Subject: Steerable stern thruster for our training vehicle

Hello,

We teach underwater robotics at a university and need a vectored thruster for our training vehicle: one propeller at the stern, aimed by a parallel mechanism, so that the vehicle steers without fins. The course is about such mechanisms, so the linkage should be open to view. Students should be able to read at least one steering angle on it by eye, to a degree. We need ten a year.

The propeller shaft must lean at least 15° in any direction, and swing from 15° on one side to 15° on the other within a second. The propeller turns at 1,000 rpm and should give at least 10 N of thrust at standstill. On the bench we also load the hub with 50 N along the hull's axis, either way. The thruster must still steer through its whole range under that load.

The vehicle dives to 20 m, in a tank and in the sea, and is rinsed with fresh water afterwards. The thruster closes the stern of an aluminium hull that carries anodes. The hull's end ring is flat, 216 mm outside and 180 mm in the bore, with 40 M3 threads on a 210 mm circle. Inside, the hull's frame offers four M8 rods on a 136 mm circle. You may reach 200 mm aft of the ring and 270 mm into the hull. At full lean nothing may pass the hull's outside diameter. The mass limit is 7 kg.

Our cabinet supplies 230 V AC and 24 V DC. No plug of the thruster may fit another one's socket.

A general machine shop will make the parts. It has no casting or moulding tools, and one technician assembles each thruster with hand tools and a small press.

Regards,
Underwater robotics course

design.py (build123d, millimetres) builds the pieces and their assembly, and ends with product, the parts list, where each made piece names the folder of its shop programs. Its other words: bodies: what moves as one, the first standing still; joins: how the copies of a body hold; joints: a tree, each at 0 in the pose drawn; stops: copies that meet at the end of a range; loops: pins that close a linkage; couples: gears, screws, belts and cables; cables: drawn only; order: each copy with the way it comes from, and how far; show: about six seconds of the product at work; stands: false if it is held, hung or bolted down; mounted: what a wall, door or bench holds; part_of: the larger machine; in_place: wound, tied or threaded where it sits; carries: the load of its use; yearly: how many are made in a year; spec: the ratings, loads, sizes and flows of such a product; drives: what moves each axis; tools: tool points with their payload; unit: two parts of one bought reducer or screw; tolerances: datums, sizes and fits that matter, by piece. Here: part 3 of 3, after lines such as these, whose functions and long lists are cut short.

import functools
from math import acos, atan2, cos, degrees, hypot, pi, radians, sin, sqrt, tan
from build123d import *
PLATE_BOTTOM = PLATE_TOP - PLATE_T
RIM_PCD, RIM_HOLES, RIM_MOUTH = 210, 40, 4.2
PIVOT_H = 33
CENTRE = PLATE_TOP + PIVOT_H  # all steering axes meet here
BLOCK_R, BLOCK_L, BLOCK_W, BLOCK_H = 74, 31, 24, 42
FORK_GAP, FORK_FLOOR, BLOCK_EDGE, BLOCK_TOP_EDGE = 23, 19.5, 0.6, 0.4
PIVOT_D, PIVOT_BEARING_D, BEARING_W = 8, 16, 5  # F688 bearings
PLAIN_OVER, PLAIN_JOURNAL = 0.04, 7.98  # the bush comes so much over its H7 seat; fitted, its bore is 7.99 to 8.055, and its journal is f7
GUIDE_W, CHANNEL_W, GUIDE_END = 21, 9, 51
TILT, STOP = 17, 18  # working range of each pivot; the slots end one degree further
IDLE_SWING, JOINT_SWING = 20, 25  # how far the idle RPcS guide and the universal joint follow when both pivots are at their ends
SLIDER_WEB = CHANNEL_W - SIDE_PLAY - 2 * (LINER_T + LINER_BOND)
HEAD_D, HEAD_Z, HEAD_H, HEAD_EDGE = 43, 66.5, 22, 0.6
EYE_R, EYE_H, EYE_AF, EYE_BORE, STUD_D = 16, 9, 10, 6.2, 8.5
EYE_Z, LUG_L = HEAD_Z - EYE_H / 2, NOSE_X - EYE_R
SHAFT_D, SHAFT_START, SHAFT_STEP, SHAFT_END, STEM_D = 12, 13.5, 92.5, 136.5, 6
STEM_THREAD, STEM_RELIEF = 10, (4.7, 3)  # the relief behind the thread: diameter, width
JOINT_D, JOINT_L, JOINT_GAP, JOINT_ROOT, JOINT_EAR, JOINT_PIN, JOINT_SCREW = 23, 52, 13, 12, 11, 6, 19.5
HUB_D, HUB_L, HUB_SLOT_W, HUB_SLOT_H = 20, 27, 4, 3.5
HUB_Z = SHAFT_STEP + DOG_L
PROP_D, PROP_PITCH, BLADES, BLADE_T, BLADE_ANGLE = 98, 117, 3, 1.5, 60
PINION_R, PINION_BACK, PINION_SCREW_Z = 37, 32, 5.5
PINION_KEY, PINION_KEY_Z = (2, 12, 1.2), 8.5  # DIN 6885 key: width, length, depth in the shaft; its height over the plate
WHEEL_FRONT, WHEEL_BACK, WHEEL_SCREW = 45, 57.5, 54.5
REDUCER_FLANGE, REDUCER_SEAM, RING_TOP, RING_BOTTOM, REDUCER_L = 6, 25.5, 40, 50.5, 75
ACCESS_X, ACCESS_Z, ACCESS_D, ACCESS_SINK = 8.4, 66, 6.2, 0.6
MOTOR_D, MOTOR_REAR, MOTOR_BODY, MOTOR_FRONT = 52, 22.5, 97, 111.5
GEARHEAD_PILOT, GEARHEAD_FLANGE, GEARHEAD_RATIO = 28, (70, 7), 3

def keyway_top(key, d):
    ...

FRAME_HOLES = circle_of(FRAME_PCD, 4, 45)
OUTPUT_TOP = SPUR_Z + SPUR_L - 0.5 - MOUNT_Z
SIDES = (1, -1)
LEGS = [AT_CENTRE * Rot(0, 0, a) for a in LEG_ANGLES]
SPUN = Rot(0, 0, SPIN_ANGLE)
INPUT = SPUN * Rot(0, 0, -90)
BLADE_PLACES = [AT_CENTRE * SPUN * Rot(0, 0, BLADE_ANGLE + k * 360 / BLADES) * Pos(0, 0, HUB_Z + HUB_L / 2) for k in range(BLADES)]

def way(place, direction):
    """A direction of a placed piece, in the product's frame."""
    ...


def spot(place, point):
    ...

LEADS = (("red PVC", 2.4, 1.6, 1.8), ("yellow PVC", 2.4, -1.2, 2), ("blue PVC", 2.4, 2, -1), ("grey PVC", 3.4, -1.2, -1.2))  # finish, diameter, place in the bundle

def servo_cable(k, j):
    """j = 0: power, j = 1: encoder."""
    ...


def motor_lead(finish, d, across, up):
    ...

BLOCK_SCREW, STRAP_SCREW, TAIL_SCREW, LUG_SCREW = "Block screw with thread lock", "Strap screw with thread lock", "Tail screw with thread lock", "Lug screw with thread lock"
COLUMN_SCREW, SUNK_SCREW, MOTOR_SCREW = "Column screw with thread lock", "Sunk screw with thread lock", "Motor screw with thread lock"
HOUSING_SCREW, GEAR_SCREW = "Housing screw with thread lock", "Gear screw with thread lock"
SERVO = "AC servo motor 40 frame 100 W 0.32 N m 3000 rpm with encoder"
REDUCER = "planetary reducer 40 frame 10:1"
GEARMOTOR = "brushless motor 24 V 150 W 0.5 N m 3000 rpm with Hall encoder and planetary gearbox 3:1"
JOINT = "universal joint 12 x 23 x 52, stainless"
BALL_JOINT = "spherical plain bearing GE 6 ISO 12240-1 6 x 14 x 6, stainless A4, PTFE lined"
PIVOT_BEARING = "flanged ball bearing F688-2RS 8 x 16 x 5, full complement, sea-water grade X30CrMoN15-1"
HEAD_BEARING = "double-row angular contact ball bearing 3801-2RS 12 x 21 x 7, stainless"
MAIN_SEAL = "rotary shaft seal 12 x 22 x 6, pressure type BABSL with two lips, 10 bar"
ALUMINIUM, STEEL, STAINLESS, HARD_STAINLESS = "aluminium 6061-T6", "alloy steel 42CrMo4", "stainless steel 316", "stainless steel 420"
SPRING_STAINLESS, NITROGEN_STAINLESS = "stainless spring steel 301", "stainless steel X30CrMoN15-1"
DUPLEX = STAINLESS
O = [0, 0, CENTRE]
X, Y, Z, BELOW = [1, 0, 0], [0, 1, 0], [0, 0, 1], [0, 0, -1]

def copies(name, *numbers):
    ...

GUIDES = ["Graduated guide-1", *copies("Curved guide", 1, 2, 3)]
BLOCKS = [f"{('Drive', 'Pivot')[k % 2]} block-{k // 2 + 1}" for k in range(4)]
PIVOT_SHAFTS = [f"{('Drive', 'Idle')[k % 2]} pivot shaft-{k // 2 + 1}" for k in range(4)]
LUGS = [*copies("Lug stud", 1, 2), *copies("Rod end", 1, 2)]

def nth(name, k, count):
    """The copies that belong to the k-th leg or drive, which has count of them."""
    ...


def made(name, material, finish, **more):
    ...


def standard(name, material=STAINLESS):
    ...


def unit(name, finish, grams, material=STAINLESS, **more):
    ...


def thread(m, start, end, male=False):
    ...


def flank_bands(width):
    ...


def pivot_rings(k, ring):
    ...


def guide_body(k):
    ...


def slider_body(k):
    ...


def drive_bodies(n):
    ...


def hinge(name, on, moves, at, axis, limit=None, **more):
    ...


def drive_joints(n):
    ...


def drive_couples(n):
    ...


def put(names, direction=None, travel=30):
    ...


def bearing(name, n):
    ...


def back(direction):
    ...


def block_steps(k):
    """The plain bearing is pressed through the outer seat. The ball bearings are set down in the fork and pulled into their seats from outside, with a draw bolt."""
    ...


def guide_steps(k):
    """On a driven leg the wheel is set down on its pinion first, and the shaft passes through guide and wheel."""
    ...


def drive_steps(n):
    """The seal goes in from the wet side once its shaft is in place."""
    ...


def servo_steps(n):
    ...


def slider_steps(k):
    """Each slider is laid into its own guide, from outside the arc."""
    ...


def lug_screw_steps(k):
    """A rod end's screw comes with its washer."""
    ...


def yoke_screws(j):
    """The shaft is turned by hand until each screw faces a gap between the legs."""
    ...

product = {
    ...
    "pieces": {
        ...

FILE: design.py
        **made("Drive pivot shaft", DUPLEX, "stainless steel"), **made("Idle pivot shaft", STAINLESS, "stainless steel"),
        **made("Lug stud", STAINLESS, "stainless steel"), **made("Lug eye", STAINLESS, "#9c8560 stainless steel"),
        **made("Rod end", STAINLESS, "stainless steel", set=True), **made("Ball spacer", STAINLESS, "stainless steel"),
        **made("Moving plate", ALUMINIUM, "aluminium"), **made("Propeller shaft", STAINLESS, "stainless steel", threads=[thread(6, (0, 0, SHAFT_END - STEM_THREAD), (0, 0, SHAFT_END), True)]),
        **made("Drive dog", STAINLESS, "stainless steel"),
        **made("Propeller hub", STAINLESS, "#8a7a5c stainless steel"), **made("Propeller blade", STAINLESS, "#5d5343 stainless steel"),
        "Blade weld": unit("TIG filler rod ER316LSi 1.6", "#a5834e stainless steel", 0.6),
        **made("Input shaft", STAINLESS, "stainless steel"), **made("Coupling sleeve", "steel C45", "blackened steel"),
        **made("Shaft column", ALUMINIUM, "aluminium"), **made("Motor plate", ALUMINIUM, "aluminium"),
        **made("Gear housing", ALUMINIUM, "aluminium"), **made("Reducer mount", ALUMINIUM, "aluminium"),
        **made("Pinion shaft", DUPLEX, "stainless steel"), **made("Reducer gear", STEEL, "blackened steel"),
        "Bevel wheel": unit("straight bevel gear module 1.5, 30 teeth, hardened stainless", "#5c4a42 steel", 110, HARD_STAINLESS,
                            threads=[thread(4, (5.4, 0, WHEEL_SCREW - PINION_R), (18.5, 0, WHEEL_SCREW - PINION_R))]),
        "Bevel pinion": unit("straight bevel gear module 1.5, 15 teeth, hardened stainless", "#5a5856 steel", 28, HARD_STAINLESS,
                             threads=[thread(4, *[(r, 0, PIVOT_H - PINION_SCREW_Z) for r in (keyway_top(PINION_KEY, PIVOT_D), 9)])]),
        "Universal joint yoke": unit(JOINT, "stainless steel", 43, threads=[thread(6, (s * SHAFT_D / 2, 0, JOINT_SCREW), (s * JOINT_D / 2, 0, JOINT_SCREW)) for s in SIDES]),
        "Universal joint cross": unit(JOINT, "stainless steel", 18),
        "Rod end race": unit(BALL_JOINT, "stainless steel", 2.5), "Rod end ball": unit(BALL_JOINT, "chrome", 1.5),
        "Servo stator": unit(SERVO, "#a9a9ab paint", 320, ALUMINIUM), "Servo encoder": unit(SERVO, "#27252b plastic", 55, "PBT-GF30"), "Servo rotor": unit(SERVO, "steel", 85, STEEL),
        "Reducer housing": unit(REDUCER, "nickel", 75, ALUMINIUM, threads=[thread(3, (x, y, 0), (x, y, -REDUCER_FLANGE)) for x, y in FRAME_HOLES]),
        "Reducer ring gear": unit(REDUCER, "nickel", 65, STEEL), "Reducer end ring": unit(REDUCER, "#8e1424 paint", 35, ALUMINIUM),
        "Reducer adapter": unit(REDUCER, "#aaa6a6 paint", 55, ALUMINIUM, threads=[thread(4, (x, y, -REDUCER_L), (x, y, 9 - REDUCER_L)) for x, y in FRAME_HOLES]),
        "Reducer carrier": unit(REDUCER, "steel", 85, STEEL, threads=[thread(4, (0, 0, OUTPUT_TOP), (0, 0, OUTPUT_TOP - 10))]),
        "Reducer sun shaft": unit(REDUCER, "steel", 35, STEEL, threads=[thread(3, (-0.5, ACCESS_X, -ACCESS_Z), (-10, ACCESS_X, -ACCESS_Z))]),
        "Access plug": unit("blanking plug 6.2 x 3 with cross recess, sold with the reducer", "nickel", 0.6, "brass C360"),
        "Gearhead housing": unit(GEARMOTOR, "#3f3f47 paint", 270, STEEL), "Gearhead carrier": unit(GEARMOTOR, "steel", 130, STEEL), "Gearhead adapter": unit(GEARMOTOR, "aluminium", 55, ALUMINIUM),
        "Main motor front cap": unit(GEARMOTOR, "#a09c9a aluminium", 55, ALUMINIUM), "Main motor stator": unit(GEARMOTOR, "#1d1b1e paint", 480, "electrical steel M400-50A"),
        "Main motor rear cap": unit(GEARMOTOR, "#7d7478 aluminium", 70, ALUMINIUM), "Main motor rotor": unit(GEARMOTOR, "steel", 190, STEEL),
        "Pivot bearing outer ring": unit(PIVOT_BEARING, "#6a645e steel", 3, NITROGEN_STAINLESS), "Pivot bearing inner ring": unit(PIVOT_BEARING, "stainless steel", 1.4, NITROGEN_STAINLESS),
        "Head bearing outer ring": unit(HEAD_BEARING, "stainless steel", 5.5, HARD_STAINLESS), "Head bearing inner ring": unit(HEAD_BEARING, "stainless steel", 3, HARD_STAINLESS),
        "Plain bearing": unit("flanged plain bearing ISO 3547 8 x 10 x 5.5, stainless, PTFE lined", "stainless steel", 2),

        "Wheel thrust washer": unit("thrust washer 10 x 18 x 1, carbon-filled PTFE", "#2e2c2b plastic", 0.4, "PTFE"),
        "Pinion shim": unit("shim ring DIN 988 8 x 14 x 0.5", "stainless steel", 0.4),
        **{f"{name} bearing {ring} ring": standard(f"BEARING {size}-2RS", material) for ring in ("outer", "inner")
           for name, size, material in (("Lower pinion", 6900, "bearing steel 100Cr6"), ("Upper pinion", 6000, "bearing steel 100Cr6"), ("Input", 6901, HARD_STAINLESS))},
        "Head circlip": unit("circlip DIN 472 22 x 1", "stainless steel", 0.9, SPRING_STAINLESS, flexible=True),
        "Input circlip": unit("circlip DIN 472 24 x 1.2", "stainless steel", 1.3, SPRING_STAINLESS, flexible=True),
        "Pinion shaft seal": unit("rotary shaft seal 10 x 22 x 6, pressure type BABSL with two lips, 10 bar", "black rubber", 3, "rubber NBR"),
        **{f"{name} seal": unit(MAIN_SEAL, "black rubber", 3, "rubber NBR") for name in ("Input shaft", "Lower head", "Upper head")},
        **{f"{name} O-ring": {"bought": f"ORING {size}", "material": "rubber NBR"} for name, size in (("Column", "26.5x1.5"), ("Block", "7x1.5"), ("Hull", "185x3"))},
        "Wheel key": unit("parallel key DIN 6885 A 3 x 3 x 12, cold-drawn A4", "stainless steel", 0.8),
        "Pinion key": unit("parallel key DIN 6885 A 2 x 2 x 12, cold-drawn A4", "stainless steel", 0.4), "Reducer key": unit("parallel key DIN 6885 A 3 x 3 x 8", "steel", 0.5, "steel C45"),
        "Sleeve key": unit("parallel key DIN 6885 A 4 x 4 x 10", "steel", 1.2, "steel C45"), "Gear washer": unit("large washer ISO 7093 M4", "stainless steel", 0.8),
        "Block dowel": standard("ISO2338 4x10"), "Housing dowel": standard("ISO2338 4x28"), "Cross pin": unit("slotted spring pin ISO 8752 3 x 14", "stainless steel", 0.5, SPRING_STAINLESS),
        "Lug pin": unit("slotted spring pin ISO 8752 2.5 x 12", "stainless steel", 0.3, SPRING_STAINLESS), "Lug washer": unit("small washer ISO 7092 M6", "stainless steel", 0.8),
        BLOCK_SCREW: standard("ISO10642 M5x20"), SUNK_SCREW: standard("ISO10642 M3x10"), STRAP_SCREW: standard("ISO4762 M2.5x8"), TAIL_SCREW: standard("ISO7380 M4x25"),
        LUG_SCREW: standard("ISO4762 M6x20"), COLUMN_SCREW: standard("ISO4762 M3x10"), HOUSING_SCREW: standard("ISO4762 M3x30"), MOTOR_SCREW: standard("ISO4762 M4x12"),
        GEAR_SCREW: standard("ISO4762 M4x8"), "Clamp screw": standard("ISO4762 M3x12"), "Tail nut": standard("ISO4032 M4"), "Propeller nut": standard("ISO7040 M6"),
        "Dog set screw": standard("ISO4026 M4x3"), "Sleeve set screw": standard("ISO4026 M4x4"), "Gear set screw": standard("ISO4026 M4x8"),
        # All set screws and the clamp screws go in with thread lock too
        "Yoke set screw": unit("set screw with cone point ISO 4027 M6 x 8", "stainless steel", 1, threads=[thread(6, (0, 0, 0), (0, 0, 2.25 - 8), True)]),
        **{f"{side} spiral wrap": unit("spiral cable wrap 12 mm", "#77809f plastic", 3, "LDPE", flexible=True) for side in ("Left", "Right")},
        **{f"{side} servo plug": unit(f"keyed hybrid plug M17, coding {n}, with cable clamp, 3 + PE + 5 poles, 630 V 14 A", "light grey plastic", 20, "PA6") for n, side in ((1, "Left"), (2, "Right"))},
        "Main motor plug": unit("keyed hybrid plug M23 with cable clamp, 3 + 5 poles, 60 V 20 A", "light grey plastic", 30, "PA6"),
    },
    "tolerances": {  # the faces that set a slide's play; the plain bearing's seat, and its journal: js7 on the size as drawn is 8 f7
        "Curved slider": {"features": flank_bands(SLIDER_WEB)}, "Curved guide": {"features": flank_bands(CHANNEL_W)}, "Graduated guide": {"features": flank_bands(CHANNEL_W)},
        "Drive block": {"features": [{"at": [-(BLOCK_L + FORK_GAP) / 4, 0, PIVOT_H], "size": "H7"}]},
        "Drive pivot shaft": {"features": [{"at": [-PLAIN_JOURNAL / 2, 0, BLOCK_R - (BLOCK_L + FORK_GAP) / 4], "size": "js7", "ra": 0.4}]},
    },
    "bodies": {
        "frame": [],
        "RPc guide": guide_body(0), "RPc idle guide": guide_body(1), "RPcS guide": guide_body(2), "RPcS idle guide": guide_body(3),
        "moving plate": ["Moving plate-1", "Head bearing outer ring-1", "Head circlip-1", "Lower head seal-1", "Upper head seal-1", *slider_body(0), *slider_body(1), *nth(LUG_SCREW, 0, 4),
                         *[c for name in ("Lug eye", "Rod end ball", "Ball spacer", "Lug washer") for c in copies(name, 1, 2)]],
        "RPcS slider": [*slider_body(2), "Rod end race-1"], "RPcS idle slider": [*slider_body(3), "Rod end race-2"],
        "input shaft": ["Input shaft-1", "Universal joint yoke-1", *nth("Yoke set screw", 0, 2), "Coupling sleeve-1", "Sleeve set screw-1", "Gearhead carrier-1",
                        *copies("Sleeve key", 1, 2), *copies("Input bearing inner ring", 1, 2)],
        "cross": ["Universal joint cross-1"],
        "propeller": ["Propeller shaft-1", "Universal joint yoke-2", *nth("Yoke set screw", 1, 2), "Drive dog-1", "Dog set screw-1", "Propeller hub-1", "Propeller nut-1",
                      *nth("Propeller blade", 0, BLADES), *nth("Blade weld", 0, 2 * BLADES), "Head bearing inner ring-1"],
        "main rotor": ["Main motor rotor-1"],
        **drive_bodies(1), **drive_bodies(2),
    },
    "joins": [
        *[[name, "Propeller hub-1", "weld"] for name in nth("Propeller blade", 0, BLADES) + nth("Blade weld", 0, 2 * BLADES)],  # TIG fillets, in a pitch jig; the hub is reamed afterwards
        *[[f"Lug stud-{n}", f"Lug eye-{n}", "weld"] for n in (1, 2)],  # TIG, in a jig that holds shank and spigot; drilled and passivated before it goes into its slider
        *[[lug, f"Curved slider-{k + 1}", "glue"] for k, lug in enumerate(LUGS)],  # retaining compound, which also keeps the water out of the socket
        *[[f"Lug pin-{k + 1}", lug, "press"] for k, lug in enumerate(LUGS)],
        *[[name, f"Curved slider-{k + 1}", "glue"] for k in range(4) for name in nth("Slider liner", k, 2)],  # epoxy, pressed to size in a gauge; shoulder and bush key them, and the cheeks shut them in
        *[[f"Ball spacer-{n}", "Moving plate-1", "glue"] for n in (1, 2)],
        *[[f"Rod end race-{n}", f"Rod end-{n}", "stake"] for n in (1, 2)],  # pushed down to its shoulder, then staked all round, with the head backed in a cup
        *[[f"Access plug-{n}", f"Reducer adapter-{n}", "press"] for n in (1, 2)],
        *[[f"Plain bearing-{n}", f"Drive block-{n}", "press"] for n in (1, 2)],
        *[[f"{level} head seal-1", "Moving plate-1", "press"] for level in ("Lower", "Upper")],
        *[[pin, name, "press"] for k, name in enumerate(GUIDES) for pin in nth("Cross pin", k, 2)],
        *[[name, "Base plate-1", "press"] for name in nth("Block dowel", 0, 8) + copies("Pinion shaft seal", 1, 2)],
        *[[name, f"Reducer mount-{k + 1}", "press"] for k in (0, 1) for name in nth("Housing dowel", k, 2)],
        ["Head bearing inner ring-1", "Propeller shaft-1", "press"], *[[f"Reducer gear-{n + 2}", f"Pinion shaft-{n}", "press"] for n in (1, 2)],
        *[[f"{level} pinion bearing inner ring-{n}", f"Pinion shaft-{n}", "press"] for n in (1, 2) for level in ("Lower", "Upper")],
        *[[name, BLOCKS[k], "press"] for k in range(4) for name in pivot_rings(k, "outer")],
        *[[f"Input bearing inner ring-{n}", "Input shaft-1", "press"] for n in (1, 2)],
        *[[name, PIVOT_SHAFTS[k], "press"] for k in range(4) for name in pivot_rings(k, "inner")],
        *[[f"Input bearing outer ring-{n}", "Shaft column-1", "press"] for n in (1, 2)],
        ["Input shaft seal-1", "Shaft column-1", "press"],
        ["Hull O-ring-1", "Base plate-1", "press"],  # stretched onto its groove's inner wall, and shut in by the hull's flange
        *[[f"Reducer sun shaft-{n}", f"Servo rotor-{n}", "clamp"] for n in (1, 2)],
    ],
    # The cheeks keep a slider in its plane. The two RPc sliders are one body with the moving plate, whose rollers run in the concentric slots of two opposite guides;
    # each RPcS slider has its rollers at one end and its ball at the other. The straps only tie the cheeks together, and touch no slider.
    "joints": [
        hinge("pivot 1", "frame", "RPc guide", O, X, TILT), hinge("pivot 2", "frame", "RPcS guide", O, Y, TILT, after={"pivot 1": 0}),
        hinge("slide 1", "RPc guide", "moving plate", O, Y, STOP), hinge("slide 2", "RPcS guide", "RPcS slider", O, X, STOP),
        hinge("idle slide 1", "moving plate", "RPc idle guide", O, Y, STOP), hinge("idle pivot 2", "frame", "RPcS idle guide", O, Y, IDLE_SWING),
        hinge("idle slide 2", "RPcS idle guide", "RPcS idle slider", O, X, STOP),
        hinge("spin", "frame", "input shaft", [0, 0, PLATE_BOTTOM], Z), hinge("main rotor", "frame", "main rotor", [0, 0, MOTOR_BODY], Z),
        hinge("cross", "input shaft", "cross", O, way(SPUN, X), JOINT_SWING), hinge("yoke", "cross", "propeller", O, way(SPUN, Y), JOINT_SWING),
        *drive_joints(1), *drive_joints(2),
    ],
    "stops": [{"joint": joint, "at": s * STOP, "between": [f"Guide roller-{2 * k + 1}", GUIDES[k]]}
              for k, joint in enumerate(("slide 1", "idle slide 1", "slide 2", "idle slide 2")) for s in SIDES],
    "loops": [
        {"between": ["RPc idle guide", "frame"], "at": spot(LEGS[1], (BLOCK_R, 0, 0)), "axis": X},
        {"between": ["RPcS slider", "moving plate"], "at": spot(LEGS[2], (EYE_R, 0, EYE_Z)), "type": "ball", "axis": Z},
        {"between": ["RPcS idle slider", "moving plate"], "at": spot(LEGS[3], (EYE_R, 0, EYE_Z)), "type": "ball", "axis": Z},
        {"between": ["propeller", "moving plate"], "at": [0, 0, CENTRE + HEAD_Z + HEAD_H / 2], "axis": Z},
    ],
    "couples": [*drive_couples(1), *drive_couples(2),
                {"follows": "main rotor", "drive": "spin", "ratio": GEARHEAD_RATIO, "between": ["Main motor rotor-1", "Gearhead carrier-1"], "unit": True}],
    # Steering: 0.32 N m x 10 x 1 x 2 x 0.86 = 5.5 N m; the drives limit torque to twice that, and speed to 60 degrees a second.
    # With 50 N hung on the hub and the slides' friction at 0.05 to 0.1, the worst corner takes 2.6 to 4.8 N m. The gears' backlash is 0.3 degrees at a pivot.
    # The spur gears' flanks bear 660 MPa at the rated torque, shocks included; their steel, bought quenched and tempered to 300 HB, bears 760 for good.
    # At full helm 133 mm2 of each liner lie between the cheeks: their edges bear 65 MPa at 5.5 N m and 105 at 11, and the ball gives 1.5 and 2.7 mm.
    # At 11 N m the 6000 bearing takes 1350 N (static rating 1960), the 6900 1080 N (1270), the outer F688 770 N (1100) and the plain bearing 48 MPa;
    # the keys bear 255 and 172 MPa and a stud 207 (drawn bar, yield 400), a rod end's shank 117 (205), a guide's rails 170 (275),
    # and a drive pivot shaft 325, a pinion shaft 195 and the straps' legs 370 (duplex, 450). The rated torque gives half of each.
    # Propeller: 0.5 N m x 3 x 0.9 = 1.35 N m at 1000 rpm, where the blades take 0.22 N m and give about 13 N of thrust.
    # The controller keeps rpm x tilt under 15,000 for the universal joint's sake: 880 rpm at 17 degrees, 600 in the corners.
    "drives": [*[{"joint": f"pivot {n}", "by": [f"Servo stator-{n}", f"Servo rotor-{n}"], "rated": 5.5, "peak": 11, "speed": 60} for n in (1, 2)],
               {"joint": "spin", "by": ["Main motor stator-1", "Main motor rotor-1"], "rated": 1.35, "peak": 2.5, "speed": 6000}],
    "tools": [{"on": "Propeller hub-1", "at": [0, 0, CENTRE + HUB_Z + HUB_L / 2], "payload_kg": 5}],
    "carries": [{"on": ["Propeller hub-1"], "newtons": 50}],
    # Supply, from a cabinet of its own whose latching stop button drops the contactor ahead of all three drives:
    #   230 V AC, behind a 4 A fuse and a residual-current breaker: two servo drives. Each feeds its servo (1.4 A, 2.8 A peak) by a 4 x 0.5 mm2 cable,
    #   whose fourth core earths the servo's case, and its serial encoder (5 V, 0.2 A) by a screened cable of four cores.
    #   24 V DC, behind a 15 A fuse: the speed drive. It feeds the main motor (7.5 A, 14 A peak) by three 1.5 mm2 phase leads, and its Hall sensors
    #   (5 V, 20 mA) by the grey lead of five cores.
    # There are no brakes or fans. Each servo finds zero by driving gently against the slots' ends. All cables stay on the dry side and cross no joint.
    # No plug fits another's socket: the 24 V motor has a larger shell, and each servo has its own coding.
    "cables": [*[servo_cable(k, j) for k in (0, 1) for j in (0, 1)], *[motor_lead(*lead) for lead in LEADS]],
    "order": [
        {"group": "propeller", "steps": [put("Propeller hub-1"), *[put(f"Propeller blade-{k + 1}", way(place, X), 10) for k, place in enumerate(BLADE_PLACES)],
                                         {"put": nth("Blade weld", 0, 2 * BLADES), "in_place": "poured"}]},  # the filler is melted in
        put("Base plate-1"), put(nth("Block dowel", 0, 8), Z, 10), put(nth("Block O-ring", 0, 8), Z, 5),
        put("Hull O-ring-1", BELOW, 5),
        *[step for k in range(4) for step in block_steps(k)], put(nth(BLOCK_SCREW, 0, 8), BELOW, 25),
        *drive_steps(1), *drive_steps(2),
        *[step for k in range(4) for step in guide_steps(k) + slider_steps(k)],
        {"group": "propeller shaft", "steps": [put("Propeller shaft-1"), put(bearing("Head", 1), Z, 65)]},
        {"group": "head", "steps": [put("Moving plate-1"), put("@propeller shaft", Z, 80), put("Head circlip-1", Z, 58), put("Upper head seal-1", Z, 58),  # packed with grease
                                    put("Lower head seal-1", BELOW, 62), put(copies("Ball spacer", 1, 2), BELOW, 5)]},  # seals pass the dimples on a fitting sleeve
        # The guides hold the sliders in line while the lug screws are tightened, one by one. With the head leaned over, a straight driver reaches each through the plate's bore.
        put("@head", Z, 60), *[step for k in range(4) for step in lug_screw_steps(k)],
        put([*copies("Universal joint yoke", 1, 2), "Universal joint cross-1"], BELOW, 95), *yoke_screws(1),
        {"group": "input shaft", "steps": [put("Input shaft-1"), put(bearing("Input", 1), BELOW, 25), put(bearing("Input", 2), Z, 35), put("Sleeve key-2", way(INPUT, X), 6)]},
        {"group": "column", "steps": [put("Shaft column-1"), put("@input shaft", BELOW, 80), put("Input circlip-1", BELOW, 35), put("Input shaft seal-1", Z, 25), put("Column O-ring-1", Z, 25)]},
        put("@column", BELOW, 80), put(nth(COLUMN_SCREW, 0, 4), BELOW, 12), *yoke_screws(0),
        put("Motor plate-1", BELOW, 60), put(nth(SUNK_SCREW, 0, 4), BELOW, 15),
        {"group": "gearmotor", "steps": [
            put([f"{name}-1" for name in ("Gearhead housing", "Gearhead carrier", "Gearhead adapter", "Main motor front cap", "Main motor stator", "Main motor rear cap", "Main motor rotor")]),
            put("Sleeve key-1", way(INPUT, X), 6), put("Coupling sleeve-1", Z, 16), put("Sleeve set screw-1", back(way(INPUT, X)), 8)]},
        put("@gearmotor", BELOW, 35), put(nth(MOTOR_SCREW, 0, 4), BELOW, 15),
        *servo_steps(1), *servo_steps(2),
        put("Drive dog-1", Z, 48), put("Dog set screw-1", way(SPUN, X), 6), put("@propeller", Z, 38), put("Propeller nut-1", Z, 10),
        put(["Left servo plug-1", "Right servo plug-1", "Main motor plug-1"], Z, 20), {"put": ["Left spiral wrap-1", "Right spiral wrap-1"], "in_place": "wound"},
    ],
    "show": [{"move": {"pivot 1": a * TILT, "pivot 2": b * TILT, "spin": 360 * (k + 1)}, "seconds": 0.9, "steady": True}
             for k, (a, b) in enumerate([(0, 0), (1, 0), (1, 1), (-1, 1), (-1, -1), (1, -1), (0, 0)])],
    "spec": {"grams": 5600, "size": [None, None, 415], "mates": [["Base plate-1", f"PCD {RIM_PCD}"]], "rpm": 1000, "depth_m": 20},
}
